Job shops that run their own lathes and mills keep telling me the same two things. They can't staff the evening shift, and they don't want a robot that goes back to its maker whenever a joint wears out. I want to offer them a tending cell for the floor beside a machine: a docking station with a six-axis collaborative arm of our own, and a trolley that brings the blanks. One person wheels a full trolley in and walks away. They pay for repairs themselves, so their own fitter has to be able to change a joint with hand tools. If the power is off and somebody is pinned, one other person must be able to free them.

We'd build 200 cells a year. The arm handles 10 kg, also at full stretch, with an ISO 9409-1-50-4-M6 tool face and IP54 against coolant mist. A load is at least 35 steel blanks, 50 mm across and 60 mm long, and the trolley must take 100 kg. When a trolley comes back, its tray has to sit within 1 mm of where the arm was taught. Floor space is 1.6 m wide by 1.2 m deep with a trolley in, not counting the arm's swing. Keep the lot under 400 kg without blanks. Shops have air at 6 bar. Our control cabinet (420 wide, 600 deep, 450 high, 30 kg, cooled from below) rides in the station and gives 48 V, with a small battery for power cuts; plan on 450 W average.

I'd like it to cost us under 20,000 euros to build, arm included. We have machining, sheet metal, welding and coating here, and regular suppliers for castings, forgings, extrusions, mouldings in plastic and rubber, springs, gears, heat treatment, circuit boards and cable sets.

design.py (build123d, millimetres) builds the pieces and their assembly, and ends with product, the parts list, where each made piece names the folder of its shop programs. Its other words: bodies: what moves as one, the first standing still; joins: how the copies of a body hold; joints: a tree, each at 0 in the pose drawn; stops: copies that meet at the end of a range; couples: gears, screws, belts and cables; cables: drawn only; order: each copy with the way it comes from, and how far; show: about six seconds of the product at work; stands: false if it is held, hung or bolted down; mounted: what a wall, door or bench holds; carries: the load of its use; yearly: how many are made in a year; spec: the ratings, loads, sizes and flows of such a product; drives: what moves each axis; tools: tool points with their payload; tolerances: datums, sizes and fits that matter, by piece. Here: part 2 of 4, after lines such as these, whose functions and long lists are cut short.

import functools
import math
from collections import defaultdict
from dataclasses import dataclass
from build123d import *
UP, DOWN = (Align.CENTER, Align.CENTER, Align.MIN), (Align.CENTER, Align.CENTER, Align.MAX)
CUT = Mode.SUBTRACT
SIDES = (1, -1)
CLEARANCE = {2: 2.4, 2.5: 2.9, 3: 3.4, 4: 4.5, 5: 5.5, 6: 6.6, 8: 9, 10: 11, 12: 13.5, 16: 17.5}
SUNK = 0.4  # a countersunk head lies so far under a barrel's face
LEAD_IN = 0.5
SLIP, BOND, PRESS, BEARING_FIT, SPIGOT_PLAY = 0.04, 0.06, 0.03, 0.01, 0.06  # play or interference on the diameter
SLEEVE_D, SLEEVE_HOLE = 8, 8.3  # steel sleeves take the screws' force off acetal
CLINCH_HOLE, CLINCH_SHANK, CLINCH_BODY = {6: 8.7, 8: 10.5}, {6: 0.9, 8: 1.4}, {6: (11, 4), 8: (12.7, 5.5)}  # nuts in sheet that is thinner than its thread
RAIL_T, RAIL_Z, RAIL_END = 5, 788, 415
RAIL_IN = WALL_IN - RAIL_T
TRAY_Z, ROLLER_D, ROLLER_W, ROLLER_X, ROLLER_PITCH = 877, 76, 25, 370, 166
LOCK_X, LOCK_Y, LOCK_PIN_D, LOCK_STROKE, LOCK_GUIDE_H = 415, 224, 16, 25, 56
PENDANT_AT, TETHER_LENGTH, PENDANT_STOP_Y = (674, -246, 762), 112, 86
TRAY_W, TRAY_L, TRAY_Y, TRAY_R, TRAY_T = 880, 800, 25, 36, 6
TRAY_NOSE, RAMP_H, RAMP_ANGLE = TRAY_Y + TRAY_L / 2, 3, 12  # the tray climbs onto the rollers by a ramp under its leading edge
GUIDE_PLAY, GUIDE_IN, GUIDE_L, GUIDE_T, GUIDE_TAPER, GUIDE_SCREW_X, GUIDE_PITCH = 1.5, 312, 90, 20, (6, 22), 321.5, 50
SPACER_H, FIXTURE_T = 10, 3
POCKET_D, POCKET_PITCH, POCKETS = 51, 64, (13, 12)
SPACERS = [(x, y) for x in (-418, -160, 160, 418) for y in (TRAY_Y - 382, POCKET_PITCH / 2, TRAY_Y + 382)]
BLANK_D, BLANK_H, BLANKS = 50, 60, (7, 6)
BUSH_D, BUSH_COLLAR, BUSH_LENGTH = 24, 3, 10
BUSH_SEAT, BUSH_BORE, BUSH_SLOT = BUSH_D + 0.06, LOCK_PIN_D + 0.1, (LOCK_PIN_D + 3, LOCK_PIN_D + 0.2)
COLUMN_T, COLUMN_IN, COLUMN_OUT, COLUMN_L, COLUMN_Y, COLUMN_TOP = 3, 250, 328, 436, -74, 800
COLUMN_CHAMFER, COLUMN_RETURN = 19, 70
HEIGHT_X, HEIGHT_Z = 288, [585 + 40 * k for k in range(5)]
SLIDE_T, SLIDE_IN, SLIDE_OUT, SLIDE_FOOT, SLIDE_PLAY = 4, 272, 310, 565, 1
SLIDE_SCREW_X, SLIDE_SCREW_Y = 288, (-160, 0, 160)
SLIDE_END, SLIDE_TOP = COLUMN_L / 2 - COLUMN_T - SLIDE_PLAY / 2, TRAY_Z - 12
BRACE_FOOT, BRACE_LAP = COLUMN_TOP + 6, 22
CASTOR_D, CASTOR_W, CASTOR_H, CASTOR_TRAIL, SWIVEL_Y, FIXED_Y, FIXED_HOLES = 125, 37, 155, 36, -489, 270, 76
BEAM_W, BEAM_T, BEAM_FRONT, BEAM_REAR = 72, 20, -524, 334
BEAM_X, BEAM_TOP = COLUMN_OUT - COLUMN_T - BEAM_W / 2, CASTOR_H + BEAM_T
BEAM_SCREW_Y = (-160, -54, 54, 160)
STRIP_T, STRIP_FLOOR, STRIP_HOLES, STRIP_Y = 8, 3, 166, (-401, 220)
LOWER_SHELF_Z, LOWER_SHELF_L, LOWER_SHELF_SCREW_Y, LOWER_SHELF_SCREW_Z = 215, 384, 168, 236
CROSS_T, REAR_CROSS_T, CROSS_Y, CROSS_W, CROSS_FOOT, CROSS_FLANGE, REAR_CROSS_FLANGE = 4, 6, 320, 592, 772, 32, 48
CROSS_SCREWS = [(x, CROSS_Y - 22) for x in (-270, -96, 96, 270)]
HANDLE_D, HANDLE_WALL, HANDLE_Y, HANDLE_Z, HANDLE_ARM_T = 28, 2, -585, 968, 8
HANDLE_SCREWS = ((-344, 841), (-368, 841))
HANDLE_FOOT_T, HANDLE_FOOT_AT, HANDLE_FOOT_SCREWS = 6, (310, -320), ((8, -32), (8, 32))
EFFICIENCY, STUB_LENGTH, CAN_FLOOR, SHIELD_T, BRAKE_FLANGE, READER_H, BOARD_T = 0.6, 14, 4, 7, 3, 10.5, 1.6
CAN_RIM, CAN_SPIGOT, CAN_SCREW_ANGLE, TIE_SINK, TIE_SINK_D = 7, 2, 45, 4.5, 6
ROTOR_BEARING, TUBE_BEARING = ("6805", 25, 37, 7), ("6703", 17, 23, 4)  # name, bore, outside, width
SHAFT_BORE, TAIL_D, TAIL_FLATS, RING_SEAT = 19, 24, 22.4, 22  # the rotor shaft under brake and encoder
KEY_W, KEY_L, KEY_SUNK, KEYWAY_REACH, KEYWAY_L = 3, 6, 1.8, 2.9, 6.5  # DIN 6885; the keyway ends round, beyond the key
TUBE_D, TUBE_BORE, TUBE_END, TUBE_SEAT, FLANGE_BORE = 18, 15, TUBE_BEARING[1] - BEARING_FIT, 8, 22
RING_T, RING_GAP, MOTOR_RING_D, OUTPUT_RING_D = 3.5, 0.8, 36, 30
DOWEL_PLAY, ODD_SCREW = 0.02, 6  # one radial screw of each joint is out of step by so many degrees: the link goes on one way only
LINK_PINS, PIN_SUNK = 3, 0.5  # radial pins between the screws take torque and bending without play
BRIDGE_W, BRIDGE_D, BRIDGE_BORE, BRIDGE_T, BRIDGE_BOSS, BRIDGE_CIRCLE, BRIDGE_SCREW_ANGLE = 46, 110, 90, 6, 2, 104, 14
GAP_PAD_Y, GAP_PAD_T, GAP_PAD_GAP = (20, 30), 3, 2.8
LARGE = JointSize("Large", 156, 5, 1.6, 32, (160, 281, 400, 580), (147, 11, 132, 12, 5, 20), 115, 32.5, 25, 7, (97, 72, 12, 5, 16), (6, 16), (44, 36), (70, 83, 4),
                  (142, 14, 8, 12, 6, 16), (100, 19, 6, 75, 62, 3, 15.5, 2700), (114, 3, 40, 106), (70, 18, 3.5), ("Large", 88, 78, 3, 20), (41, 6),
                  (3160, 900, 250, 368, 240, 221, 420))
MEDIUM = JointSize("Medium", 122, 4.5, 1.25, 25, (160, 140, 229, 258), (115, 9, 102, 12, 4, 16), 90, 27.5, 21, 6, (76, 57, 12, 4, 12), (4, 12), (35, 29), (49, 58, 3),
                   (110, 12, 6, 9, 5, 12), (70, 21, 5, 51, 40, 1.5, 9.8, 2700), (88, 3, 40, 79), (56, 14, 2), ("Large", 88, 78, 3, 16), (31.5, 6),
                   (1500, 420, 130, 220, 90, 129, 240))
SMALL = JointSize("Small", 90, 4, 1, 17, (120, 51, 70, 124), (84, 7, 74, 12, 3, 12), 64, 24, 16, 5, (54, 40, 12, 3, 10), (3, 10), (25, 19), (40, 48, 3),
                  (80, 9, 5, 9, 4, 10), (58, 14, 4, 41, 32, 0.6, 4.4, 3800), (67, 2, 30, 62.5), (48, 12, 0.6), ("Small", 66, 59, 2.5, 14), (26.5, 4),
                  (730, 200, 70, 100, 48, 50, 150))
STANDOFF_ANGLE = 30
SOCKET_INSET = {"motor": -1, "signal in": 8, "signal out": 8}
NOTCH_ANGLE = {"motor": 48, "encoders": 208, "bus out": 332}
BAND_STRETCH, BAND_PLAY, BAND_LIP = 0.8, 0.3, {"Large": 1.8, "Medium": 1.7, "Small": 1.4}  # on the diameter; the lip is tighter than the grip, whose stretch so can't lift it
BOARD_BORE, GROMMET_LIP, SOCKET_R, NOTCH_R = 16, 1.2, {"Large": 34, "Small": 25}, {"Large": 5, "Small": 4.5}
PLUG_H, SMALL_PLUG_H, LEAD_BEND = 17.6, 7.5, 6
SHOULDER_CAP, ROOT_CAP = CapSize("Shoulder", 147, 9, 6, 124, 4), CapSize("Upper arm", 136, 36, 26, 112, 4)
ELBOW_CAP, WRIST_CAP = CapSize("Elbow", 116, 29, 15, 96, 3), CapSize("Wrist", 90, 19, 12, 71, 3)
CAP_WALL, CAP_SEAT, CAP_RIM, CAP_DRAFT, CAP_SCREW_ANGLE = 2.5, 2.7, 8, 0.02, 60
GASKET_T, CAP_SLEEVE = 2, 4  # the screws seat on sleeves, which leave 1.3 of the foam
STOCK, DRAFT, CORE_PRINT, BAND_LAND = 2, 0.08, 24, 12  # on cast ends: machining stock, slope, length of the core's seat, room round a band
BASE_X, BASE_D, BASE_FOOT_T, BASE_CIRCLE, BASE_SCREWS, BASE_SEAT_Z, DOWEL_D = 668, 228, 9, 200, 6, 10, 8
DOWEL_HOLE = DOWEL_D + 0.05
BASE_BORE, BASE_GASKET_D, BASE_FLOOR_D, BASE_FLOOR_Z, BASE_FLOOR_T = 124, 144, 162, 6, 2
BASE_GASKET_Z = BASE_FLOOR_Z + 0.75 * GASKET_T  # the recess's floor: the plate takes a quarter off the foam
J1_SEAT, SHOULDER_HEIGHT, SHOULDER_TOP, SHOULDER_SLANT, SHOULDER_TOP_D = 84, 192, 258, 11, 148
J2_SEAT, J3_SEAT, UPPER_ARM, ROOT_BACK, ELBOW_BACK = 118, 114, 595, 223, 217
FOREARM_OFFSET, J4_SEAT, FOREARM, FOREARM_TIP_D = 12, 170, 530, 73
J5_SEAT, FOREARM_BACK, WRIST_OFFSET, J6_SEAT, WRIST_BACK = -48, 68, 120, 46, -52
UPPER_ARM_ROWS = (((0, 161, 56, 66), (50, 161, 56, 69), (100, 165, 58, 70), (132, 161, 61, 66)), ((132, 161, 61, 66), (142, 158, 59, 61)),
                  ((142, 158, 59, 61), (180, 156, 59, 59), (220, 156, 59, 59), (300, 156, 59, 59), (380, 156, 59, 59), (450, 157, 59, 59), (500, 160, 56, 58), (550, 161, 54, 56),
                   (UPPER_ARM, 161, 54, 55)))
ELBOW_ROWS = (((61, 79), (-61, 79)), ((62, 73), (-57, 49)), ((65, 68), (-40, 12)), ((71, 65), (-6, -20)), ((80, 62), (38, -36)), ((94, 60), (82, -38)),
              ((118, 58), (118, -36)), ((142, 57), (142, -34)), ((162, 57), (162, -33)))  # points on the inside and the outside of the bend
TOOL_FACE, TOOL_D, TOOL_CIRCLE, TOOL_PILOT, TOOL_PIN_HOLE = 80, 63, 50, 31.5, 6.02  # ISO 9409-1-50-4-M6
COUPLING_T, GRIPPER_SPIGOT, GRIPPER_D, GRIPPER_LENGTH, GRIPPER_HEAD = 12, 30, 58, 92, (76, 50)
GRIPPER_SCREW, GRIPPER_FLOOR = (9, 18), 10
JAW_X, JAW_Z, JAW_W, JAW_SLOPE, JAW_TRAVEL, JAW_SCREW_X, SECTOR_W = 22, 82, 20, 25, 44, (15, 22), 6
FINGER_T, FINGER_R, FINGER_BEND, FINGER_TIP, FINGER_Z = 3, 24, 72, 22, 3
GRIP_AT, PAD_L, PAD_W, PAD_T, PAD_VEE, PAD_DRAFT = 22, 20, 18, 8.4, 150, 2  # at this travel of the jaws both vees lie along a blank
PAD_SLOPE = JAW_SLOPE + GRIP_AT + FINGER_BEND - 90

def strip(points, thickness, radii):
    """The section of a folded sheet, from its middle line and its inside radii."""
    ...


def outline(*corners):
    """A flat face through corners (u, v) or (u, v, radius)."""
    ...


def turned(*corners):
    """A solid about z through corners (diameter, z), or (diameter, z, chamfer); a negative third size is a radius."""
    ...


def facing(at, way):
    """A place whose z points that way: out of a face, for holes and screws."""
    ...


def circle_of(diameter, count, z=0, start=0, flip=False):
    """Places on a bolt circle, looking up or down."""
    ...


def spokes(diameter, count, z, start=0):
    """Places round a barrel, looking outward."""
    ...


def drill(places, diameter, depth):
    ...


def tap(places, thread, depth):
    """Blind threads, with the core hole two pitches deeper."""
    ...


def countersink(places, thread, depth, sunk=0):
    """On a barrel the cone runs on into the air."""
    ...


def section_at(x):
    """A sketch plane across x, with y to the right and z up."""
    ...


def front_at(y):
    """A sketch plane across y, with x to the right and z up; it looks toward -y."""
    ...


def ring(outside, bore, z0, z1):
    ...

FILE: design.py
def make_pendant_stop_button():
    """A 16 mm emergency stop in the pendant's right edge, under the operator's hand."""
    with BuildPart() as button:
        add(turned((0, -28), (16, -28), (16, 0), (20, 0), (20, 5), (14, 5), (14, 13), (30, 13), (30, 27, -6), (0, 27)))
    return button.part


def make_stylus_tether():
    """A coiled cord on a stud; it stands out of the pendant's upper right corner."""
    with BuildPart() as tether:
        add(turned((0, -8), (8, -8), (8, 0), (12, 0), (12, 16), (4, 20), (4, TETHER_LENGTH), (0, TETHER_LENGTH)))
        with Locations(*[(0, 0, z) for z in range(28, TETHER_LENGTH, 16)]):
            Torus(5, 3.4)
    return tether.part


# ---- Trolley. Pieces of a side are drawn for the right side, about the middle of its column.

def strip_screws(x, way, middles=STRIP_Y):
    return [facing((x, y + s * STRIP_HOLES / 2, BEAM_TOP - BEAM_T / 2), (way, 0, 0)) for y in middles for s in SIDES]


def column_screws(x):
    return [facing((x, y, BEAM_TOP - BEAM_T / 2), (1, 0, 0)) for y in BEAM_SCREW_Y]


def fixed_castor_screws(z):
    return [Pos(0, s * FIXED_HOLES / 2, z) for s in SIDES]


def make_wheel_beam():
    """About its own middle line, so that it serves on both sides."""
    with BuildPart() as beam:
        with BuildSketch(Plane.XY.offset(CASTOR_H)):
            with Locations((0, (BEAM_FRONT + BEAM_REAR) / 2)):
                RectangleRounded(BEAM_W, BEAM_REAR - BEAM_FRONT, 22)
        extrude(amount=BEAM_T)
        drill([Pos(0, SWIVEL_Y, BEAM_TOP)], 12, BEAM_T)
        countersink([Pos(0, FIXED_Y) * p for p in fixed_castor_screws(BEAM_TOP)], 8, BEAM_T)
        for side in SIDES:
            tap(strip_screws(side * BEAM_W / 2, side), 6, 11)
            tap([Pos(0, COLUMN_Y) * Rot(0, 0, 90 - 90 * side) * p for p in column_screws(BEAM_W / 2)], 4, 11)
    return beam.part


def make_rub_strip():
    """Stands proud of the column, with its screws' heads sunk. The wide holes let it grow when it is warm."""
    with BuildPart() as bar:
        with BuildSketch():
            RectangleRounded(STRIP_HOLES + 22, BEAM_T, 4)
        extrude(amount=STRIP_T)
        with Locations(*[(s * STRIP_HOLES / 2, 0, STRIP_T) for s in SIDES]):
            CounterBoreHole(SLEEVE_D / 2 + 0.5, 6.5, STRIP_T - STRIP_FLOOR)
    return bar.part


def height_holes(way, heights=HEIGHT_Z, half=COLUMN_L / 2):
    return [facing((HEIGHT_X, way * half, z), (0, way, 0)) for z in heights]


def lower_shelf_screws(x):
    return [facing((x, s * LOWER_SHELF_SCREW_Y, LOWER_SHELF_SCREW_Z), (-1, 0, 0)) for s in SIDES]


def make_column():
    t, c = COLUMN_T, COLUMN_CHAMFER
    inner, outer, end = COLUMN_IN + t / 2, COLUMN_OUT - t / 2, (COLUMN_L - t) / 2
    half = [(inner, COLUMN_RETURN - end), (inner, c - end), (inner + c, -end), (outer - c, -end), (outer, c - end)]
    with BuildPart() as column:
        extrude(Plane.XY.offset(BEAM_TOP) * strip(half + [(x, -y) for x, y in half[::-1]], t, t), COLUMN_TOP - BEAM_TOP, dir=(0, 0, 1))
        with Locations((outer, 0, BEAM_TOP)):  # laps down over the beam
            Box(t, COLUMN_L - 2 * c - 16, BEAM_T, align=DOWN)
        drill(height_holes(1) + height_holes(-1), 11, t)
        countersink(column_screws(COLUMN_OUT), 4, t)
        drill(lower_shelf_screws(COLUMN_IN), CLINCH_HOLE[6], t)
    return column.part


def slide_nuts():
    return [p for way in SIDES for p in height_holes(way, HEIGHT_Z[::2], SLIDE_END)]


def make_column_slide():
    """Carries the tray, and slides in the column to set its height"""
    t = SLIDE_T
    web, end, top = SLIDE_OUT - t / 2, SLIDE_END, TRAY_Z - t / 2
    with BuildPart() as slide:
        extrude(Plane.XY.offset(SLIDE_FOOT) * strip([(SLIDE_IN, t / 2 - end), (web, t / 2 - end), (web, end - t / 2), (SLIDE_IN, end - t / 2)], t, t), SLIDE_TOP - SLIDE_FOOT, dir=(0, 0, 1))
        extrude(front_at(0) * strip([(web, TRAY_Z - 20), (web, top), (SLIDE_SCREW_X - 14, top)], t, t), end - 14, both=True)
        drill(slide_nuts(), CLINCH_HOLE[8], t)
        drill([Pos(SLIDE_SCREW_X, y, TRAY_Z) for y in SLIDE_SCREW_Y], CLEARANCE[6], t)
    return slide.part


def make_slide_brace():
    """Welded across the flanges of both slides, above the columns. With them it makes a frame whose stiff corners keep the trolley from racking"""
    with BuildPart() as brace:
        with BuildSketch(front_at(0)):
            with Locations((0, (BRACE_FOOT + SLIDE_TOP) / 2)):
                RectangleRounded(2 * (SLIDE_IN + BRACE_LAP), SLIDE_TOP - BRACE_FOOT, 3)
        extrude(amount=SLIDE_T / 2, both=True)
    return brace.part


def make_lower_shelf():
    t = COLUMN_T
    side, end, floor, top = COLUMN_IN - t / 2, (LOWER_SHELF_L - t) / 2, LOWER_SHELF_Z + t / 2, LOWER_SHELF_SCREW_Z + 10
    with BuildPart() as shelf:
        extrude(front_at(0) * strip([(-side, top), (-side, floor), (side, floor), (side, top)], t, t), end - 8, both=True)
        extrude(section_at(0) * strip([(-end, floor - 19), (-end, floor), (end, floor), (end, floor - 19)], t, t), side - 10, both=True)
        drill([Rot(0, 0, a) * p for a in (0, 180) for p in lower_shelf_screws(COLUMN_IN - t)], CLEARANCE[6], t)
        drill([Pos(x, y, LOWER_SHELF_Z + t) for x in (-190, 0, 190) for y in (-150, 0, 150)], 9, t)
    return shelf.part


def cross_screws(way, z):
    return [Pos(x, way * y, z) * Rot(180, 0, 0) for x, y in CROSS_SCREWS]


def handle_screws(side, x):
    return [facing((side * x, y, z), (-side, 0, 0)) for y, z in HANDLE_SCREWS]


def make_front_cross_member():
    t, half = CROSS_T, CROSS_W / 2
    web, top, foot, z = t / 2 - CROSS_Y, TRAY_Z - t / 2, CROSS_FOOT + t / 2, HANDLE_SCREWS[0][1]
    with BuildPart() as member:
        extrude(section_at(0) * strip([(CROSS_FLANGE - CROSS_Y, top), (web, top), (web, CROSS_FOOT + 12)], t, t), half - 10, both=True)
        for side in SIDES:
            extrude(section_at(side * 130) * strip([(web, foot + 20), (web, foot), (web - 22, foot)], t, t), 100, both=True)
            extrude(Plane.XY.offset(z) * strip([(side * (half - 20), web), (side * (half - t / 2), web), (side * (half - t / 2), HANDLE_SCREWS[1][0] - 14)], t, t), 22, both=True)
            drill(handle_screws(side, half - t), CLEARANCE[8], t)
        drill(cross_screws(-1, TRAY_Z - t), CLEARANCE[6], t)
    return member.part


def make_rear_cross_member():
    t = REAR_CROSS_T
    with BuildPart() as member:
        extrude(section_at(0) * strip([(CROSS_Y - REAR_CROSS_FLANGE, TRAY_Z - t / 2), (CROSS_Y - t / 2, TRAY_Z - t / 2), (CROSS_Y - t / 2, RAIL_Z + 10)], t, t), CROSS_W / 2 + 22, both=True)
        drill(cross_screws(1, TRAY_Z - t), CLEARANCE[6], t)
    return member.part


def make_handle_arm():
    (y, z), foot = HANDLE_SCREWS[0], TRAY_Z - HANDLE_FOOT_T
    with BuildPart() as arm:
        with BuildSketch(section_at(0)):
            add(outline((y + 20, z - 23, 6), (y + 48, foot - 8, 4), (y + 48, foot), (y - 57, foot, 30), (HANDLE_Y - 4, HANDLE_Z + 23, 16), (HANDLE_Y - 23, HANDLE_Z - 8, 16), (y - 60, z - 23, 40)))
        extrude(amount=HANDLE_ARM_T / 2, both=True)
        drill(handle_screws(1, -HANDLE_ARM_T / 2), 8, HANDLE_ARM_T)
    return arm.part


def handle_foot_places():
    x, y = HANDLE_FOOT_AT
    return [Pos(s * x, y, TRAY_Z) * Rot(0, 0, 90 - 90 * s) for s in SIDES]


def handle_foot_screws(z):
    return [at * Pos(x, y, z) * Rot(180, 0, 0) for at in handle_foot_places() for x, y in HANDLE_FOOT_SCREWS]


def make_handle_foot():
    """Welded on an arm, and screwed under the tray, which so takes the hands' leverage"""
    with BuildPart() as foot:
        with BuildSketch():
            RectangleRounded(40, 88, 6)
            with Locations(*HANDLE_FOOT_SCREWS):
                Circle(CLEARANCE[6] / 2, mode=CUT)
        extrude(amount=-HANDLE_FOOT_T)
    return foot.part


def make_handle_tube():
    with BuildPart() as tube:
        with BuildSketch(Plane.YZ):
            Circle(HANDLE_D / 2)
            Circle(HANDLE_D / 2 - HANDLE_WALL, mode=CUT)
        extrude(amount=CROSS_W / 2, both=True)
    return tube.part


def slide_screws(z):
    return [Pos(s * SLIDE_SCREW_X, COLUMN_Y + SLIDE_PLAY / 2 + y, z) * Rot(180, 0, 0) for s in SIDES for y in SLIDE_SCREW_Y]


def guide_places():
    return [Pos(u * GUIDE_SCREW_X, v * LOCK_Y, TRAY_Z) * Rot(0, 0, 90 - 90 * u) for u in SIDES for v in SIDES]


def guide_screws(z):
    """The first one, beside the sensor, carries the flag."""
    return [at * Pos(0, s * GUIDE_PITCH / 2, z) * Rot(180, 0, 0) for at in guide_places() for s in SIDES]


def guide_outline():
    face, back, end, (drop, run) = RAIL_IN - GUIDE_PLAY - GUIDE_SCREW_X, GUIDE_IN - GUIDE_SCREW_X, GUIDE_L / 2, GUIDE_TAPER
    half = [(back, -end), (face - drop, -end), (face, run - end)]
    return half + [(x, -y) for x, y in half[::-1]]


def make_guide_block():
    """Hangs under the tray, about its screws"""
    with BuildPart() as block:
        extrude(outline(*guide_outline()), GUIDE_T, dir=(0, 0, -1))
        drill([Pos(0, s * GUIDE_PITCH / 2) for s in SIDES], SLEEVE_HOLE, GUIDE_T)
    return block.part


def make_tray_base(ramp=True):
    with BuildPart() as tray:
        with BuildSketch(Plane.XY.offset(TRAY_Z)):
            with Locations((0, TRAY_Y)):
                RectangleRounded(TRAY_W, TRAY_L, TRAY_R)
        extrude(amount=TRAY_T)
        if ramp:
            with Locations(Pos(0, TRAY_NOSE, TRAY_Z + RAMP_H) * Rot(RAMP_ANGLE, 0, 0)):
                Box(TRAY_W + 2, 60, TRAY_T, align=DOWN, mode=CUT)
        drill(cross_screws(1, TRAY_Z) + cross_screws(-1, TRAY_Z) + slide_screws(TRAY_Z) + handle_foot_screws(0) + guide_screws(0) + [Pos(x, y, TRAY_Z + TRAY_T) for x, y in SPACERS], 6, TRAY_T)
        drill([Pos(s * LOCK_X, s * LOCK_Y, TRAY_Z + TRAY_T) for s in SIDES], BUSH_D, TRAY_T)
    return tray.part


def make_fixture_plate():
    with BuildPart() as plate:
        with BuildSketch():
            with Locations((0, TRAY_Y)):
                RectangleRounded(TRAY_W, TRAY_L, TRAY_R)
            with Locations((0, POCKET_PITCH / 2)), GridLocations(POCKET_PITCH, POCKET_PITCH, *POCKETS):
                Circle(POCKET_D / 2, mode=CUT)
            with Locations(*SPACERS):
                Circle(CLEARANCE[6] / 2, mode=CUT)
        extrude(amount=FIXTURE_T)
    return plate.part


def make_locating_bush(bore=BUSH_BORE):
    """Pressed into the tray from below; its cone gathers the lock pin"""
    with BuildPart() as bush:
        add(turned((BUSH_D + 4, -BUSH_COLLAR, LEAD_IN), (BUSH_D + 4, 0), (BUSH_SEAT, 0), (BUSH_SEAT, BUSH_LENGTH, LEAD_IN), (bore, BUSH_LENGTH), (bore, 0), (bore + 4, -BUSH_COLLAR)))
    return bush.part


def make_slotted_bush():
    """Its slot points at the other bush, and takes up the error in the pins' distance"""
    with BuildPart() as bush:
        add(make_locating_bush(BUSH_SLOT[1]))
        with BuildSketch():
            SlotOverall(*BUSH_SLOT)
        extrude(amount=BUSH_LENGTH, both=True, mode=CUT)
    return bush.part


def make_blank():
    with BuildPart() as blank:
        Cylinder(BLANK_D / 2, BLANK_H, align=UP)
        chamfer(blank.edges().filter_by(GeomType.CIRCLE), 1)
    return blank.part


def make_height_knob():
    """Its shoulder passes column and slide as a pin, and seats on the slide's nut at z = 0."""
    with BuildPart() as knob:
        add(turned((0, -8), (8, -8, 0.8), (8, 0), (10, 0), (10, 8), (16, 8), (16, 16), (28, 16), (28, 26, -3), (0, 26)))
    return knob.part


def make_castor_head():
    with BuildPart() as head:
        add(turned((0, 18), (12, 18, 1), (12, 0), (52, 0, -2), (52, -7), (22, -7), (22, -10.4), (27, -10.4), (27, -12), (0, -12)))
    return head.part


def castor_fork(trail, top, width):
    """A pressed fork with its axle; the wheel trails toward -y."""
    axle, half = CASTOR_D / 2 - CASTOR_H, CASTOR_W / 2 + 5
    with BuildPart() as fork:
        for side in SIDES:
            with BuildSketch(section_at(side * (half - 1.5))):
                add(outline((width / 2, top), (-width / 2 - trail / 2, top), (-trail - 13, axle - 13, 11), (13 - trail, axle - 13, 11)))
            extrude(amount=1.5, both=True)
        with Locations(Pos(0, -trail, axle) * Rot(0, 90, 0)):
            Cylinder(4, 2 * half)
            with Locations((0, 0, half + 2), (0, 0, -half - 2)):
                Cylinder(7, 4)
    return fork.part


def make_swivel_fork():
    top, axle = -7.2, CASTOR_D / 2 - CASTOR_H
    with BuildPart() as fork:
        add(castor_fork(CASTOR_TRAIL, top, 52))
        with BuildSketch(Plane.XY.offset(top)):
            Circle(26)
            with Locations((0, -10)):
                Rectangle(CASTOR_W + 10, 72)
            Circle(11.1, mode=CUT)
        extrude(amount=-3)
        extrude(section_at(0) * strip([(-44, top - 1.5), (-72, axle + 64), (-120, axle + 56)], 3, 6), 18, both=True)  # brake pedal, released
    return fork.part


def make_fixed_fork():
    with BuildPart() as fork:
        add(castor_fork(0, -1, 84))
        with BuildSketch():
            RectangleRounded(54, FIXED_HOLES + 26, 8)
        extrude(amount=-3)
        with Locations(*fixed_castor_screws(0)):  # weld nuts
            Cylinder(8, 11, align=DOWN)
        drill(fixed_castor_screws(0), 8, 11)
    return fork.part


def make_castor_wheel():
    tread, hub = CASTOR_W / 2, CASTOR_W / 2 + 1.8
    with BuildPart() as wheel:
        add(turned((8.2, -hub), (22, -hub), (22, -9), (84, -9), (88, -tread), (CASTOR_D, -tread, -8), (CASTOR_D, tread, -8), (88, tread), (84, 9), (22, 9), (22, hub), (8.2, hub)))
    return wheel.part


# ---- Arm links. Each casting lies with its axes in the xy plane, its parting: x along the link, y along the pitch axes.

def along_x(x, way=1):
    return Plane((x, 0, 0), x_dir=(0, 1, 0), z_dir=(way, 0, 0)).location


def along_y(x, y, way=-1, toward=1):
    return Plane((x, y, 0), x_dir=(toward, 0, 0), z_dir=(0, way, 0)).location


# Seats of the reducers in the links that hold them, and in the links that they turn.
J1_IN_SHOULDER, J1_IN_BASE = along_x(J1_SEAT, -1), Pos(0, 0, J1_SEAT) * Rot(180, 0, 0)
J2_IN_UPPER_ARM = along_y(0, J2_SEAT)
J2_IN_SHOULDER = along_y(SHOULDER_HEIGHT, J2_SEAT)
J3_IN_UPPER_ARM, J3_IN_ELBOW = along_y(UPPER_ARM, J3_SEAT, toward=-1), along_y(0, J3_SEAT - FOREARM_OFFSET)
J4_IN_ELBOW = J4_IN_FOREARM = along_x(J4_SEAT)
J5_IN_FOREARM, J5_IN_WRIST = along_y(FOREARM, J5_SEAT, toward=-1), along_y(0, J5_SEAT + WRIST_OFFSET)
J6_IN_WRIST = along_x(J6_SEAT)
# Rims of the caps, looking out of the link.
SHOULDER_RIM = Pos(SHOULDER_TOP, 0, 0) * Rot(0, 0, -SHOULDER_SLANT) * along_x(0)
ROOT_RIM, ELBOW_RIM = along_y(0, ROOT_BACK, 1), along_y(UPPER_ARM, ELBOW_BACK, 1, -1)
FOREARM_RIM, WRIST_RIM = along_y(FOREARM, FOREARM_BACK, 1, -1), along_x(WRIST_BACK, -1)


def seat_bores(s):
    """Where a cartridge goes in, centred on its flange: (diameter, floor) inside, and the band's seat outside."""
    return [(s.flange[0] + SLIP, 0), (s.throat, -s.ring - 1)], (s.band_seat - BAND_PLAY, s.lip_z - 5)


def port_bores(s):
    """Where an output flange goes in: (diameter, floor) inside, and the band's seat outside."""
    return [(s.spigot[0], s.top_z)], (s.band_seat, s.top_z + 1)


def cast_end(diameter, z, way):
    """Corners that close a cast barrel with stock and draft."""
    return [(diameter, z + way * STOCK), (0, z + way * (STOCK + DRAFT * diameter / 2))]


def cast_seat(s):
    """Corners from the axis to the barrel's skin."""
    return cast_end(s.skin, s.lip_z, 1)[::-1]


def cast_port(s):
    return cast_end(s.skin, s.port_z, -1)[::-1]


def seat_core(s):
    """Corners of the core from its print, through the seat, into the barrel."""
    lip, bore, room = s.flange[0] - 2 * STOCK, s.throat - 2 * STOCK, s.skin - 2 * s.wall
    return [(0, s.lip_z + CORE_PRINT), (lip, s.lip_z + CORE_PRINT), (lip, STOCK, -2), (bore, STOCK), (bore, -s.ring), (room, -s.ring, -2), (room, -s.ring - 8)]


def port_core(s):
    """Corners of the core from its print, through the port, to just behind the shoulder."""
    bore = s.spigot[0] - 4 * STOCK
    return [(0, s.port_z - CORE_PRINT), (bore, s.port_z - CORE_PRINT), (bore, s.top_z + 3)]


def rim_core(cap, room, z):
    """Corners of the core from the barrel, through the cap's rim at z, to its print."""
    bore = cap.opening - 2 * STOCK
    return [(room, z + CAP_RIM, -2), (bore, z + CAP_RIM), (bore, z - CORE_PRINT), (0, z - CORE_PRINT)]


def reducer_screws(s, z=0):
    return circle_of(s.flange[2], s.flange[3], z, 180 / s.flange[3])


def reducer_dowel(s, z=0):
    return Pos(s.flange[2] / 2, 0, z)


def link_screws(s):
    """Radial screws, sunk a little so that their rims lie under the band."""
    first, *others = spokes(s.band_seat - 2 * SUNK, s.spigot[3], s.screw_z, 180 / s.spigot[3])
    return [Rot(0, 0, ODD_SCREW) * first, *others]


def link_pins(s):
    """Reamed through collar and output flange as a pair, before the joint is built."""
    return spokes(s.band_seat, LINK_PINS, s.screw_z)


def cap_screws(cap, z=0):
    return circle_of(cap.circle, 3, z, CAP_SCREW_ANGLE)


def machine_seat(at, s):
    (lip, throat), (band, band_z) = seat_bores(s)
    far = band + 2 * BAND_LAND
    add(at * turned((0, throat[1]), throat, (throat[0], 0), lip, (lip[0], s.lip_z - LEAD_IN), (lip[0] + 2 * LEAD_IN, s.lip_z), (band, s.lip_z), (band, band_z),
                    (far, band_z), (far, s.lip_z + 6), (0, s.lip_z + 6)), mode=CUT)
    drill([at * p for p in reducer_screws(s)], s.flange[4], s.ring + 0.5)
    drill([at * reducer_dowel(s)], s.dowel[0] + DOWEL_PLAY, s.ring + 0.5)


def machine_port(at, s):
    ((bore, floor),), (band, band_z) = port_bores(s)
    far = band + 2 * BAND_LAND
    add(at * turned((0, floor), (bore, floor), (bore, s.port_z + LEAD_IN), (bore + 2 * LEAD_IN, s.port_z), (band, s.port_z), (band, band_z),
                    (far, band_z), (far, s.port_z - 6), (0, s.port_z - 6)), mode=CUT)
    countersink([at * p for p in link_screws(s)], s.spigot[4], (band - bore) / 2 + 0.5, SUNK)
    drill([at * p for p in link_pins(s)], s.pin_hole, (band - bore) / 2 + 0.5)


def machine_rim(at, cap):
    add(at * turned((0, -CAP_RIM - 1), (cap.opening, -CAP_RIM - 1), (cap.opening, 0), (cap.d + 8, 0), (cap.d + 8, 6), (0, 6)), mode=CUT)
    drill([at * p for p in cap_screws(cap)], cap.thread, CAP_RIM + 0.5)


def blend(first, second, radius):
    """Two bodies that meet, with a fillet along their crossing."""
    with BuildPart() as joined:
        add(first)
        add(second)
        fillet(new_edges(first, second, combined=joined.part), radius)
    return joined.part.solid()


@functools.cache
def shoulder_casting():
    """The outside and the core."""
    s, cap, top = LARGE, SHOULDER_CAP, J1_SEAT - SHOULDER_TOP
    column = J1_IN_SHOULDER * turned(*cast_seat(s), (s.skin, -20), (SHOULDER_TOP_D, top - 25), (0, top - 25))
    column -= SHOULDER_RIM * Rot(0, 0, 90) * turned(*cast_end(s.skin + 24, 0, 1), (0, 60), (s.skin + 24, 60))
    branch = J2_IN_SHOULDER * turned(*cast_port(s), (s.skin, 44, -40), (116, J2_SEAT), (0, J2_SEAT))
    room = J1_IN_SHOULDER * turned(*seat_core(s), (SHOULDER_TOP_D - 2 * s.wall, top - 25), (0, top - 25))
    room = split(room, Plane(SHOULDER_RIM).offset(-CAP_RIM), Keep.BOTTOM)
    room += SHOULDER_RIM * turned((0, -20), (cap.opening - 2 * STOCK, -20), (cap.opening - 2 * STOCK, CORE_PRINT), (0, CORE_PRINT))
    room += J2_IN_SHOULDER * turned(*port_core(s), (136, 56), (104, J2_SEAT), (0, J2_SEAT))
    return blend(column, branch, 3), room


def upper_arm_tube(less=0):
    oval = lambda x, y, wide, deep: Wire([Edge.make_ellipse(deep - less + 0.01, wide - less, Plane((x, y, 0), x_dir=(0, 0, 1), z_dir=(1, 0, 0)))])
    root, *others = [Solid.make_loft([oval(*row) for row in rows]) for rows in UPPER_ARM_ROWS]
    return root.fuse(*others)


@functools.cache
def upper_arm_casting():
    """The outside and the core. Each barrel's wall runs on inside the tube, with a window for the cables."""
    outside, room = upper_arm_tube(), upper_arm_tube(LARGE.wall)
    for at, s, cap, back, window in ((J2_IN_UPPER_ARM, LARGE, ROOT_CAP, J2_SEAT - ROOT_BACK, 66), (J3_IN_UPPER_ARM, MEDIUM, ELBOW_CAP, J3_SEAT - ELBOW_BACK, 66)):
        barrel = at * turned(*cast_seat(s), (s.skin, back + 40, -150), *cast_end(cap.d, back, -1))
        hollow = at * turned(*seat_core(s), (s.skin - 2 * s.wall, back + 40), *rim_core(cap, cap.d - 6, back))
        way = at * Pos(0, 0, (back - s.ring + CAP_RIM) / 2) * Rot(0, 90, 0) * Solid.make_cylinder(window / 2, s.skin / 2 + 10)
        outside, room = blend(outside, barrel, 3), (room - barrel).fuse(hollow, way)
    return outside, room


def elbow_bend(less=0):
    rings = []
    for inner, outer in ELBOW_ROWS:
        a, b = (Vector(x, y - FOREARM_OFFSET) for x, y in (inner, outer))
        rings.append(Wire.make_circle((a - b).length / 2 - less, Plane((a + b) / 2, x_dir=a - b, z_dir=(a - b).cross(Vector(0, 0, 1)))))
    return Solid.make_loft(rings)


@functools.cache
def elbow_casting():
    """The outside and the core."""
    m, s, wall = MEDIUM, SMALL, MEDIUM.wall
    start, end = J3_SEAT - ELBOW_ROWS[0][0][1], ELBOW_ROWS[-1][0][0] - J4_SEAT
    outside = elbow_bend().fuse(J3_IN_ELBOW * turned(*cast_port(m), (m.skin, start), (0, start)),
                                J4_IN_ELBOW * turned(*cast_seat(s), (s.skin, end), (0, end)))
    room = elbow_bend(wall).fuse(J3_IN_ELBOW * turned(*port_core(m), (0, m.top_z + 3)),
                                 J4_IN_ELBOW * turned(*seat_core(s)[:5], (s.skin - 2 * wall, -s.ring), (s.skin - 2 * wall, end), (0, end)))
    return outside, room


@functools.cache
def forearm_casting():
    """The outside and the core."""
    s, back, reach = SMALL, J5_SEAT - FOREARM_BACK, FOREARM - J4_SEAT
    tube = J4_IN_FOREARM * turned(*cast_port(s), (s.skin, 50), (FOREARM_TIP_D, reach), (0, reach))
    barrel = J5_IN_FOREARM * turned(*cast_seat(s), *cast_end(s.skin, back, -1))
    bore = J4_IN_FOREARM * turned(*port_core(s), (s.skin - 2 * s.wall, 50), (FOREARM_TIP_D - 2 * s.wall, reach), (0, reach))
    return blend(tube, barrel, 10), bore + J5_IN_FOREARM * turned(*seat_core(s)[:-1], *rim_core(WRIST_CAP, s.skin - 2 * s.wall, back))


@functools.cache
def wrist_casting():
    """The outside and the core."""
    s, back, reach = SMALL, WRIST_BACK - J6_SEAT, J5_SEAT + WRIST_OFFSET
    barrel = J6_IN_WRIST * turned(*cast_seat(s), *cast_end(s.skin, back, -1))
    branch = J5_IN_WRIST * turned(*cast_port(s), (s.skin, 30, -20), (74, reach), (0, reach))
    room = J6_IN_WRIST * turned(*seat_core(s)[:-1], *rim_core(WRIST_CAP, s.skin - 2 * s.wall, back))
    return blend(barrel, branch, 5), room + J5_IN_WRIST * turned(*port_core(s), (77, 34), (64, reach), (0, reach))


def cast_link(casting, seats, ports, rims):
    with BuildPart() as link:
        add(casting[0])
        add(casting[1], mode=CUT)
        for at, size in seats:
            machine_seat(at, size)
        for at, size in ports:
            machine_port(at, size)
        for at, cap in rims:
            machine_rim(at, cap)
    return link.part


# What is machined on each casting: seats, ports and rims.
SHOULDER_ENDS = [(J1_IN_SHOULDER, LARGE)], [(J2_IN_SHOULDER, LARGE)], [(SHOULDER_RIM, SHOULDER_CAP)]
UPPER_ARM_ENDS = [(J2_IN_UPPER_ARM, LARGE), (J3_IN_UPPER_ARM, MEDIUM)], [], [(ROOT_RIM, ROOT_CAP), (ELBOW_RIM, ELBOW_CAP)]
ELBOW_ENDS = [(J4_IN_ELBOW, SMALL)], [(J3_IN_ELBOW, MEDIUM)], []
FOREARM_ENDS = [(J5_IN_FOREARM, SMALL)], [(J4_IN_FOREARM, SMALL)], [(FOREARM_RIM, WRIST_CAP)]
WRIST_ENDS = [(J6_IN_WRIST, SMALL)], [(J5_IN_WRIST, SMALL)], [(WRIST_RIM, WRIST_CAP)]


def make_shoulder_housing():
    return cast_link(shoulder_casting(), *SHOULDER_ENDS)


def make_upper_arm():
    return cast_link(upper_arm_casting(), *UPPER_ARM_ENDS)


def make_elbow_housing():
    return cast_link(elbow_casting(), *ELBOW_ENDS)

def make_forearm():
    return cast_link(forearm_casting(), *FOREARM_ENDS)


def make_wrist_housing():
    return cast_link(wrist_casting(), *WRIST_ENDS)


def base_screws(z=BASE_SEAT_Z):
    return circle_of(BASE_CIRCLE, BASE_SCREWS, z)


def base_dowels(z=0, flip=False):
    return circle_of(BASE_CIRCLE - 20, 2, z, 90, flip)


def base_floor_screws(z):
    return circle_of(BASE_FLOOR_D - 10, 6, z, 30, flip=True)


def make_base_floor():
    """Closes the base, and holds the arm's connector"""
    with BuildPart() as plate:
        with BuildSketch():
            Circle(BASE_FLOOR_D / 2)
            Circle(20.3 / 2, mode=CUT)
        extrude(amount=BASE_FLOOR_T)
        drill(base_floor_screws(0), CLEARANCE[3], BASE_FLOOR_T)
    return plate.part


def make_base_gasket():
    """At its free thickness"""
    with BuildPart() as gasket:
        with BuildSketch():
            Circle(BASE_GASKET_D / 2 - 0.3)
            Circle(BASE_BORE / 2, mode=CUT)
        extrude(amount=GASKET_T)
    return gasket.part


def make_arm_base():
    s = LARGE
    top, floor, step = J1_SEAT - s.port_z, J1_SEAT - s.top_z, BASE_GASKET_Z
    with BuildPart() as base:
        with BuildSketch(Plane.XZ):
            with BuildLine():
                Polyline((s.skin / 2, floor - 1), (s.band_seat / 2, floor - 1), (s.band_seat / 2, top), (s.spigot[0] / 2 + LEAD_IN, top), (s.spigot[0] / 2, top - LEAD_IN),
                         (s.spigot[0] / 2, floor), (BASE_BORE / 2, floor), (BASE_BORE / 2, step), (BASE_GASKET_D / 2, step), (BASE_GASKET_D / 2, BASE_FLOOR_Z),
                         (BASE_FLOOR_D / 2 + 0.3, BASE_FLOOR_Z), (BASE_FLOOR_D / 2 + 0.3, 0), (BASE_D / 2, 0), (BASE_D / 2, BASE_FOOT_T))
                RadiusArc((BASE_D / 2, BASE_FOOT_T), (s.skin / 2, floor - 1), 60)
            make_face()
        revolve(axis=Axis.Z)
        drill(base_screws(floor), 15, floor - BASE_SEAT_Z)
        drill(base_screws(), CLEARANCE[8], BASE_SEAT_Z)
        tap(base_floor_screws(BASE_FLOOR_Z), 3, 7)
        drill(base_dowels(flip=True), DOWEL_HOLE, 10)
        countersink([J1_IN_BASE * p for p in link_screws(s)], s.spigot[4], 6, SUNK)
        drill([J1_IN_BASE * p for p in link_pins(s)], s.pin_hole, 6)
    return base.part


def cap_skin(c, less=0):
    top = c.height - less
    return turned((0, 0), (c.d - 2 * less, 0), (c.d - 2 * less - 2 * CAP_DRAFT * top, top, less - c.edge), (0, top))


def make_cap(c):
    """A moulded dome with three screw wells."""
    well, taper = c.thread + 0.2, CAP_DRAFT * c.height
    with BuildPart() as dome:
        add(cap_skin(c))
        add(cap_skin(c, CAP_WALL), mode=CUT)
        with Locations(*cap_screws(c)):
            Cone(well + 0.6 * CAP_WALL, well + 0.6 * CAP_WALL + taper, c.height, align=UP)
        add(cap_skin(c), mode=Mode.INTERSECT)
        with Locations(*cap_screws(c, CAP_SEAT)):
            Cone(well, well + taper, c.height, align=UP, mode=CUT)
        drill(cap_screws(c, CAP_SEAT), c.sleeve + 0.2, CAP_SEAT)
    return dome.part


def make_gasket(c):
    """At its free thickness."""
    with BuildPart() as gasket:
        with BuildSketch():
            Circle(c.d / 2)
            Circle(c.opening / 2, mode=CUT)
        extrude(amount=GASKET_T)
        drill(cap_screws(c, GASKET_T), c.sleeve, GASKET_T)
    return gasket.part


def make_tool_flange():
    """In the frame of J6. Its face is ISO 9409-1-50-4-M6."""
    s, face = SMALL, TOOL_FACE - J6_SEAT
    with BuildPart() as flange:
        add(turned((s.band_seat, s.port_z), (s.band_seat, s.top_z + 1), (s.skin, s.top_z + 1), (s.skin, s.top_z + 4, 2), (TOOL_D, s.top_z + 4), (TOOL_D, face, LEAD_IN),
                   (TOOL_PILOT, face, LEAD_IN), (TOOL_PILOT, s.top_z), (s.spigot[0], s.top_z), (s.spigot[0], s.port_z, LEAD_IN)))
        drill(circle_of(TOOL_CIRCLE, 4, face, 45), 6, face - s.top_z)
        drill(circle_of(TOOL_CIRCLE, 1, face), TOOL_PIN_HOLE, face - s.top_z)
        countersink(link_screws(s), s.spigot[4], 4.5, SUNK)
        drill(link_pins(s), s.pin_hole, 4.5)
    return flange.part


def gripper_screws(z):
    return [Pos(u * GRIPPER_SCREW[0], v * GRIPPER_SCREW[1], z) for u in SIDES for v in SIDES]


def make_gripper_coupling():
    """Stands on the tool flange; the gripper's spigot sits in its bore, and one dowel passes from the flange into the gripper."""
    with BuildPart() as coupling:
        add(turned((20, -4), (TOOL_PILOT - SLIP, -4, LEAD_IN), (TOOL_PILOT - SLIP, 0), (TOOL_D, 0, LEAD_IN), (TOOL_D, COUPLING_T, LEAD_IN),
                   (GRIPPER_SPIGOT + SLIP, COUPLING_T, LEAD_IN), (GRIPPER_SPIGOT + SLIP, 1.5), (20, 1.5)))
        drill(circle_of(TOOL_CIRCLE, 4, COUPLING_T, 45), 10.5, 7)
        drill(circle_of(TOOL_CIRCLE, 4, COUPLING_T, 45), CLEARANCE[6], COUPLING_T)
        drill(circle_of(TOOL_CIRCLE, 1, COUPLING_T), TOOL_PIN_HOLE, COUPLING_T)
        drill(gripper_screws(COUPLING_T), 4, COUPLING_T)
    return coupling.part


def make_gripper_body():
    head_z = GRIPPER_LENGTH - 20
    with BuildPart() as body:
        add(turned((0, -10), (GRIPPER_SPIGOT, -10, LEAD_IN), (GRIPPER_SPIGOT, 0), (GRIPPER_D + 4, 0), (GRIPPER_D, 10), (GRIPPER_D, head_z - 12), (0, head_z - 12)))
        with BuildSketch(Plane.XY.offset(head_z - 12)):
            Circle(GRIPPER_D / 2)
        with BuildSketch(Plane.XY.offset(head_z + 4)):
            Ellipse(GRIPPER_HEAD[0] / 2, GRIPPER_HEAD[1] / 2)
        loft()
        with BuildSketch(Plane.XY.offset(head_z + 4)):
            Ellipse(GRIPPER_HEAD[0] / 2, GRIPPER_HEAD[1] / 2)
        extrude(amount=16)
        with Locations((0, 0, GRIPPER_LENGTH)):  # palm
            Box(28, JAW_W + 4, 9, align=UP)
        with Locations((0, 0, JAW_Z)):  # room for the jaws' sectors
            Box(2 * JAW_X, SECTOR_W + 1, 35, mode=CUT)
        with Locations(*[(s * (JAW_X + 14), 0, JAW_Z + 6) for s in SIDES]):
            Box(44, JAW_W + 0.4, 30, mode=CUT)
        with Locations(*[Pos(s * JAW_X, 0, JAW_Z) * Rot(90, 0, 0) for s in SIDES]):
            Cylinder(3, JAW_W + 2)
        drill(gripper_screws(GRIPPER_LENGTH), 8, GRIPPER_LENGTH - GRIPPER_FLOOR)
        drill(gripper_screws(GRIPPER_FLOOR), CLEARANCE[4], GRIPPER_FLOOR)
        drill(circle_of(TOOL_CIRCLE, 1, flip=True), TOOL_PIN_HOLE, 8)
        drill([facing((0, 0, -10), (0, 0, -1))], 7, 8)  # socket of the tool lead
    return body.part


def make_gripper_jaw():
    """About its pivot, with the lever along x. Its gear sector meshes with the other jaw's."""
    with BuildPart() as jaw:
        with Locations(Rot(90, 0, 0) * Rot(0, 0, 176 - JAW_SLOPE - JAW_TRAVEL)):
            Cylinder(JAW_X - 0.3, SECTOR_W, JAW_TRAVEL + 8, align=(Align.NONE, Align.NONE, Align.CENTER))
        with BuildSketch(Plane.XZ):
            Circle(7.5)
            add(outline((0, -5), (26, -4), (26, FINGER_Z), (0, FINGER_Z)))
        extrude(amount=JAW_W / 2, both=True)
        drill([facing((0, JAW_W / 2, 0), (0, 1, 0))], 6.1, JAW_W)
        drill([Pos(x, 0, FINGER_Z) for x in JAW_SCREW_X], 3, 9)
    return jaw.part


def finger_tip():
    """Where the finger's straight tip begins, on its inner face: z points toward the work."""
    return Pos(26, 0, FINGER_Z + FINGER_T + FINGER_R) * Rot(0, -FINGER_BEND, 0) * Pos(0, 0, -FINGER_R)


def make_finger():
    lead = (FINGER_R + FINGER_T / 2) * math.tan(math.radians(FINGER_BEND / 2))
    knee = Vector(26 + lead, FINGER_Z + FINGER_T / 2)
    with BuildPart() as finger:
        extrude(Plane.XZ * strip([(10, knee.Y), knee, knee + Vector(lead + FINGER_TIP, 0).rotate(Axis.Z, FINGER_BEND)], FINGER_T, FINGER_R), JAW_W / 2 - 1, both=True)
        drill([Pos(x, 0, FINGER_Z + FINGER_T) for x in JAW_SCREW_X], CLEARANCE[3], FINGER_T)
    return finger.part


def make_finger_pad():
    """A wedge that makes up for the finger's lean, with a vee that centres the blank on two lines."""
    wide, deep = PAD_W, PAD_W * math.tan(math.radians(90 - PAD_VEE / 2))
    with BuildPart() as pad:
        with BuildSketch():
            RectangleRounded(PAD_L, PAD_W, 2)
        extrude(amount=3 * PAD_T, taper=PAD_DRAFT)
        with BuildSketch(Plane(Pos(0, 0, PAD_T) * Rot(0, PAD_SLOPE, 0) * Plane.YZ.location)):
            add(outline((0, 0, 3), (wide, deep), (wide, 3 * PAD_T), (-wide, 3 * PAD_T), (-wide, deep)))
        extrude(amount=2 * PAD_L, both=True, mode=CUT)
    return pad.part


# ---- Joint cartridges, most pieces in the cartridge's frame

def output_screws(s, z):
    return circle_of(s.output[1], s.output[2], z)


def output_dowel(s, z):
    return circle_of(s.output[1], 1, z, 180 / s.output[2])[0]


def can_screws(s, z):
    return circle_of(s.pilot[1], 4, z, CAN_SCREW_ANGLE, flip=True)


def tie_screws(s, z):
    return circle_of(s.can[3], 3, z, flip=True)


def bridge_screws(z):
    return [circle_of(BRIDGE_CIRCLE, 1, z, 90 + s * BRIDGE_SCREW_ANGLE, flip=True)[0] for s in SIDES]


def standoffs(s, z):
    return circle_of(s.board[2], 3, z, STANDOFF_ANGLE, flip=True)


def lead_slot(s, z, depth):
    """Open to the rim, so that the motor keeps its plug."""
    radius, width = s.lead
    with BuildSketch(Plane.XY.offset(z)) as slot:
        with PolarLocations(radius + 15, 1, NOTCH_ANGLE["motor"]):
            SlotCenterToCenter(30, width)
    return extrude(slot.sketch, -depth, mode=Mode.PRIVATE)


def key_place(s):
    """A quarter turn from the set screw."""
    return Pos(0, s.stub[0] / 2 - KEY_SUNK, s.hub_z)


def make_key(play=0.02):
    with BuildPart() as key:
        Box(KEY_W - play, KEY_W, KEY_L, align=(Align.CENTER, Align.MIN, Align.MAX))
    return key.part


def make_reducer_housing(s):
    """Circular spline, the crossed roller bearing's outer ring and the input cover."""
    diameter, thickness, _, _, thread, _ = s.flange
    rear, front, shaft = -s.depth, s.out_z - 4, s.stub[0] + 0.6
    with BuildPart() as housing:
        add(turned((shaft, rear - 2), (s.pilot[0], rear - 2, 0.3), (s.pilot[0], rear), (s.body, rear, 0.8), (s.body, 0), (diameter, 0), (diameter, thickness), (s.body, thickness),
                   (s.body, front, 0.8), (s.output[0] + 0.2, front), (s.output[0] + 0.2, 2), (shaft, 2)))
        drill(reducer_screws(s, thickness), CLEARANCE[thread], thickness)
        drill(can_screws(s, rear), s.pilot[2], 9)
        drill([reducer_dowel(s, thickness)], s.dowel[0] - PRESS, thickness)
    return housing.part


def make_reducer_output(s):
    """Flexspline flange and the crossed roller bearing's inner ring."""
    diameter, _, _, thread, _ = s.output
    with BuildPart() as output:
        add(turned((s.stub[0] + 0.6, 2.2), (diameter, 2.2), (diameter, s.out_z, LEAD_IN), (TUBE_END + BOND, s.out_z), (TUBE_END + BOND, s.out_z - TUBE_SEAT), (s.stub[0] + 0.6, s.out_z - TUBE_SEAT)))
        drill(output_screws(s, s.out_z), thread, 2 * thread + 1)
        drill([output_dowel(s, s.out_z)], s.dowel[0] - PRESS, s.dowel[1] / 2)
    return output.part


def make_reducer_input(s):
    """The wave generator's hollow shaft, with a keyway and a flat on its stub."""
    diameter, bore = s.stub
    end = -s.depth - STUB_LENGTH
    with BuildPart() as shaft:
        add(turned((bore, end), (diameter, end, LEAD_IN), (diameter, s.out_z - 8.5), (bore, s.out_z - 8.5)))
        with Locations((diameter / 2 + 2, 0, s.set_z)):
            Box(5, diameter, 6, mode=CUT)
        add(key_place(s) * make_key(0), mode=CUT)
    return shaft.part


def make_output_flange(s):
    diameter, _, web, _, thread, length = s.spigot
    dish, pilot, skirt = s.output[1] + 2 * s.output[3] + 3, s.output[0] + SLIP, s.body + 2
    with BuildPart() as flange:
        add(turned((skirt, s.port_z, LEAD_IN), (diameter - SPIGOT_PLAY, s.port_z, LEAD_IN), (diameter - SPIGOT_PLAY, s.top_z, LEAD_IN), (dish, s.top_z), (dish, s.out_z + web),
                   (FLANGE_BORE, s.out_z + web, 1), (FLANGE_BORE, s.out_z), (pilot, s.out_z), (pilot, s.out_z - 2, LEAD_IN), (skirt, s.out_z - 2)))
        drill(output_screws(s, s.out_z + web), CLEARANCE[s.output[3]], web)
        drill([output_dowel(s, s.out_z + web)], s.dowel[0] + DOWEL_PLAY, web)
        tap(link_screws(s), thread, length + 2)
        drill(link_pins(s), s.pin_hole, length + 2)
    return flange.part


def make_cable_tube(s):
    """Turns with the output. A shoulder sets it in the reducer; its rear end runs in the read head's bearing, next to the output's encoder ring."""
    shoulder, end = s.out_z - TUBE_SEAT, s.reader_z - TUBE_BEARING[3] - RING_GAP - RING_T
    with BuildPart() as tube:
        add(turned((TUBE_BORE, s.out_z, -0.5), (TUBE_END, s.out_z, 0.3), (TUBE_END, shoulder), (TUBE_D, shoulder), (TUBE_D, s.reader_z),
                   (TUBE_END, s.reader_z), (TUBE_END, end, 0.3), (TUBE_BORE, end, -0.5)))
    return tube.part


def make_rotor_shaft(s, milled=True):
    """Keyed to the reducer's stub. Two flats on its tail drive the brake's disc, and let it float."""
    stub, stub_end, journal = s.stub[0] + SLIP, -s.depth - STUB_LENGTH, ROTOR_BEARING[1] + BEARING_FIT
    seat, rotor_end, bearing_z, end = s.motor[4] - BOND, s.stack_z - s.motor[1] - 1, s.can_z + 2, s.reader_z + RING_GAP
    with BuildPart() as shaft:
        add(turned((stub, s.hub_z, 0.3), (s.hub, s.hub_z), (s.hub, s.stack_z + 1), (seat, s.stack_z + 1), (seat, rotor_end, LEAD_IN), (journal + 3.5, rotor_end),
                   (journal + 3.5, bearing_z), (journal, bearing_z), (journal, s.shield_z + 1, 0.3), (TAIL_D, s.shield_z + 1), (TAIL_D, end + RING_T, 0.3), (RING_SEAT, end + RING_T),
                   (RING_SEAT, end, 0.3), (SHAFT_BORE, end, 0.3), (SHAFT_BORE, stub_end), (stub, stub_end)))
        drill(spokes(s.hub, 1, s.set_z), s.set_screw[0], (s.hub - stub) / 2 + 1)
        if milled:
            with BuildSketch(Plane.XY.offset(s.hub_z)):
                with Locations((0, s.stub[0] / 2)):
                    SlotOverall(2 * KEYWAY_REACH, KEY_W, rotation=90)
            extrude(amount=-KEYWAY_L, mode=CUT)
            with Locations(*[(0, side * (TAIL_FLATS / 2 + 2), s.shield_z) for side in SIDES]):
                Box(TAIL_D, 4, s.shield_z - end, align=DOWN, mode=CUT)
    return shaft.part


def rim_gap(s):
    return 2 * s.pilot[2] + 4


def make_motor_flange(s, milled=True):
    """Stays on the reducer when the motor housing is drawn off. Its rim is open at each screw, and there a key reaches the rotor shaft's set screw."""
    rear, floor, room, end = -s.depth, -s.depth - CAN_FLOOR, s.motor[0] - 4, s.rim_z - CAN_SPIGOT
    with BuildPart() as flange:
        add(turned((s.pilot[0] + SLIP, rear, LEAD_IN), (s.can[0], rear, LEAD_IN), (s.can[0], s.rim_z), (s.register - SPIGOT_PLAY, s.rim_z), (s.register - SPIGOT_PLAY, end, 0.3), (room, end),
                   (room, floor), (s.pilot[0] + SLIP, floor)))
        if milled:
            with Locations(*can_screws(s, floor)):
                Box(s.can[0] - s.pilot[1] + rim_gap(s), rim_gap(s), CAN_RIM, align=UP, mode=CUT)
            countersink(can_screws(s, floor), s.pilot[2], CAN_FLOOR)
            drill(tie_screws(s, s.rim_z), s.can[1], CAN_RIM)
    return flange.part


def make_motor_housing(s):
    """With the stator bonded in, it is clamped between flange and end shield by three tie screws from behind."""
    bore = s.motor[0] + BOND
    with BuildPart() as can:
        add(turned((s.register, s.rim_z, 0.3), (s.can[0], s.rim_z, 0.3), (s.can[0], s.can_z, 0.3), (bore, s.can_z, 0.3), (bore, s.stack_z), (s.register, s.stack_z)))
        drill(tie_screws(s, s.can_z), CLEARANCE[s.can[1]], s.rim_z - s.can_z)
    return can.part


def make_end_shield(s, milled=True):
    _, bore, outside, width = ROTOR_BEARING
    spigot, floor = s.motor[0], s.can_z + 2 - width - 0.3
    with BuildPart() as shield:
        add(turned((outside, s.can_z + 2, LEAD_IN), (spigot, s.can_z + 2, LEAD_IN), (spigot, s.can_z), (s.can[0], s.can_z), (s.can[0], s.shield_z),
                   (outside - 4, s.shield_z), (outside - 4, floor), (outside, floor)))
        drill(tie_screws(s, s.shield_z), TIE_SINK_D, TIE_SINK)
        drill(tie_screws(s, s.shield_z), CLEARANCE[s.can[1]], SHIELD_T + 2)
        drill(standoffs(s, s.shield_z), s.board[3], SHIELD_T + 2)
        if s is LARGE:
            drill(bridge_screws(s.shield_z), 3, SHIELD_T)
        if milled:
            add(lead_slot(s, s.can_z + 2, SHIELD_T + 2), mode=CUT)
    return shield.part


def make_stator_stack(s):
    diameter, stack, _, gap = s.motor[:4]
    with BuildPart() as stator:
        add(ring(diameter, gap, s.stack_z - stack, s.stack_z))
        with Locations(*circle_of(gap, 18, s.stack_z)):  # slot mouths
            Box(2.4, 1.2, stack, align=DOWN, mode=CUT)
    return stator.part


def make_end_winding(s):
    diameter, _, turns, gap = s.motor[:4]
    with BuildPart() as windings:
        add(turned((gap + 2.6, 0), (diameter - 5, 0), (diameter - 5, turns, 1), (gap + 2.6, turns, 1)))
    return windings.part


def make_motor_rotor(s):
    return ring(s.motor[3] - 1.2, s.motor[4], s.stack_z - s.motor[1] - 1, s.stack_z + 1)


def make_brake_body(s):
    diameter, length, _ = s.brake
    z, hub = s.shield_z, TAIL_D + 6
    with BuildPart() as body:
        add(turned((hub, z), (s.board[1], z), (s.board[1], z - BRAKE_FLANGE), (diameter, z - BRAKE_FLANGE), (diameter, z - length, LEAD_IN), (hub, z - length),
                   (hub, z - 5.4), (diameter - 5, z - 5.4), (diameter - 5, z - 2.6), (hub, z - 2.6)))
        drill(standoffs(s, z - BRAKE_FLANGE), CLEARANCE[s.board[3]], BRAKE_FLANGE)
        add(lead_slot(s, z, BRAKE_FLANGE), mode=CUT)
    return body.part


def make_brake_disc(s):
    z, hub = s.shield_z, TAIL_D + 5
    with BuildPart() as disc:
        add(turned((0, z - 0.5), (hub, z - 0.5), (hub, z - 2.8), (s.brake[0] - 7, z - 2.8), (s.brake[0] - 7, z - 5.2), (hub, z - 5.2), (hub, z - 9), (0, z - 9)))
        with BuildSketch(Plane.XY.offset(z)):
            Circle((TAIL_D + SLIP) / 2)
            Rectangle(hub, TAIL_FLATS + SLIP, mode=Mode.INTERSECT)
        extrude(amount=-9, mode=CUT)
    return disc.part


# The encoders lie about the read head's front face. Each ring has a set screw: (outside, the shaft under it, the screw's height).
MOTOR_RING = MOTOR_RING_D, RING_SEAT, RING_GAP + RING_T / 2
OUTPUT_RING = OUTPUT_RING_D, TUBE_END, -TUBE_BEARING[3] - RING_GAP - RING_T / 2


def make_encoder_ring(outside, shaft, z, hub=0):
    """A hub holds the bearing's inner ring against its shoulder, and so sets the reading gap."""
    with BuildPart() as track:
        add(ring(outside, shaft + SLIP / 2, z - RING_T / 2, z + RING_T / 2))
        if hub:
            add(ring(shaft + 1.8, shaft + SLIP / 2, z, z + RING_T / 2 + hub))
        drill(spokes(outside, 1, z), 2, (outside - shaft) / 2 + 0.5)
    return track.part


def make_encoder_reader(s):
    """A read head between the two rings, with the cable tube's bearing in its middle, on three legs that also space the drive board."""
    _, _, circle, thread, _ = s.board
    with BuildPart() as reader:
        with BuildSketch():
            Circle(MOTOR_RING_D / 2 + 1)
            with PolarLocations(circle / 4, 3, STANDOFF_ANGLE):
                Rectangle(circle / 2, 2 * thread + 0.8)
            Circle((TUBE_BEARING[2] + BEARING_FIT) / 2, mode=CUT)
        extrude(amount=-TUBE_BEARING[3])
        with Locations(*standoffs(s, 0)):
            Cylinder(thread + 0.5, READER_H, align=UP)
        drill(standoffs(s, -READER_H), thread + 0.2, READER_H)
    return reader.part


def socket_r(s, name):
    return SOCKET_R[s.board[0]] - SOCKET_INSET.get(name, 0)


def make_plug(columns, rows):
    """A Micro-Fit 3.0 header with its plug latched in; its rows lie along y."""
    long, wide = 3 * (columns - 1), 3 * (rows - 1)
    with BuildPart() as plug:
        Box(wide + 4.4, long + 6.65, 9.9, align=UP)
        with Locations((0, 0, PLUG_H)):
            Box(wide + 5.3, long + 3.85, PLUG_H - 9.9, align=DOWN)
        with Locations((wide / 2 + 3.5, 0, PLUG_H - 1)):  # latch
            Box(2.4, 3.4, 11, align=DOWN)
    return plug.part


def make_drive_board(s):
    """The bare board, turned half round; its side toward the cap is z = 0."""
    name, diameter, circle, thread, _ = s.board
    with BuildPart() as board:
        with BuildSketch():
            Circle(diameter / 2)
            Circle(BOARD_BORE / 2, mode=CUT)
            with PolarLocations(circle / 2, 3, STANDOFF_ANGLE - 180):
                Circle(thread / 2 + 0.1, mode=CUT)
            with Locations(*[Rot(0, 0, angle - 180) * Pos(diameter / 2 - 1, 0) for angle in NOTCH_ANGLE.values()]):
                Circle(NOTCH_R[name], mode=CUT)
        extrude(amount=BOARD_T)
    return board.part


BRIDGE_FACE = LARGE.board_z + GAP_PAD_GAP
BRIDGE_BACK = BRIDGE_FACE + BRIDGE_BOSS


def make_heat_bridge():
    """Leads the transistors' heat round the brake into the end shield, on which it is bedded in paste; from there it flows through motor housing and reducer into the casting."""
    near, far = GAP_PAD_Y
    with BuildPart() as bridge:
        with BuildSketch(Plane.XY.offset(BRIDGE_FACE)):
            Circle(BRIDGE_D / 2)
            with Locations((0, near)):
                Rectangle(BRIDGE_W, BRIDGE_D, align=(Align.CENTER, Align.MIN), mode=Mode.INTERSECT)
        extrude(amount=LARGE.shield_z - BRIDGE_FACE)
        drill([Pos(0, 0, LARGE.shield_z)], BRIDGE_BORE, LARGE.shield_z - BRIDGE_BACK - BRIDGE_T)
        with Locations((0, far, BRIDGE_BACK)):  # clear of the motor socket's pins
            Box(BRIDGE_D, BRIDGE_D, BRIDGE_BOSS, align=(Align.CENTER, Align.MIN, Align.MAX), mode=CUT)
        drill(bridge_screws(BRIDGE_BACK), CLEARANCE[3], LARGE.shield_z - BRIDGE_BACK)
    return bridge.part


def make_thermal_pad():
    """At its free thickness. It lies on the board's copper, and the six transistors sink 1 into it."""
    near, far = GAP_PAD_Y
    with BuildPart() as pad:
        with Locations((0, (near + far) / 2, BRIDGE_FACE)):
            Box(BRIDGE_W, far - near, GAP_PAD_T, align=DOWN)
    return pad.part
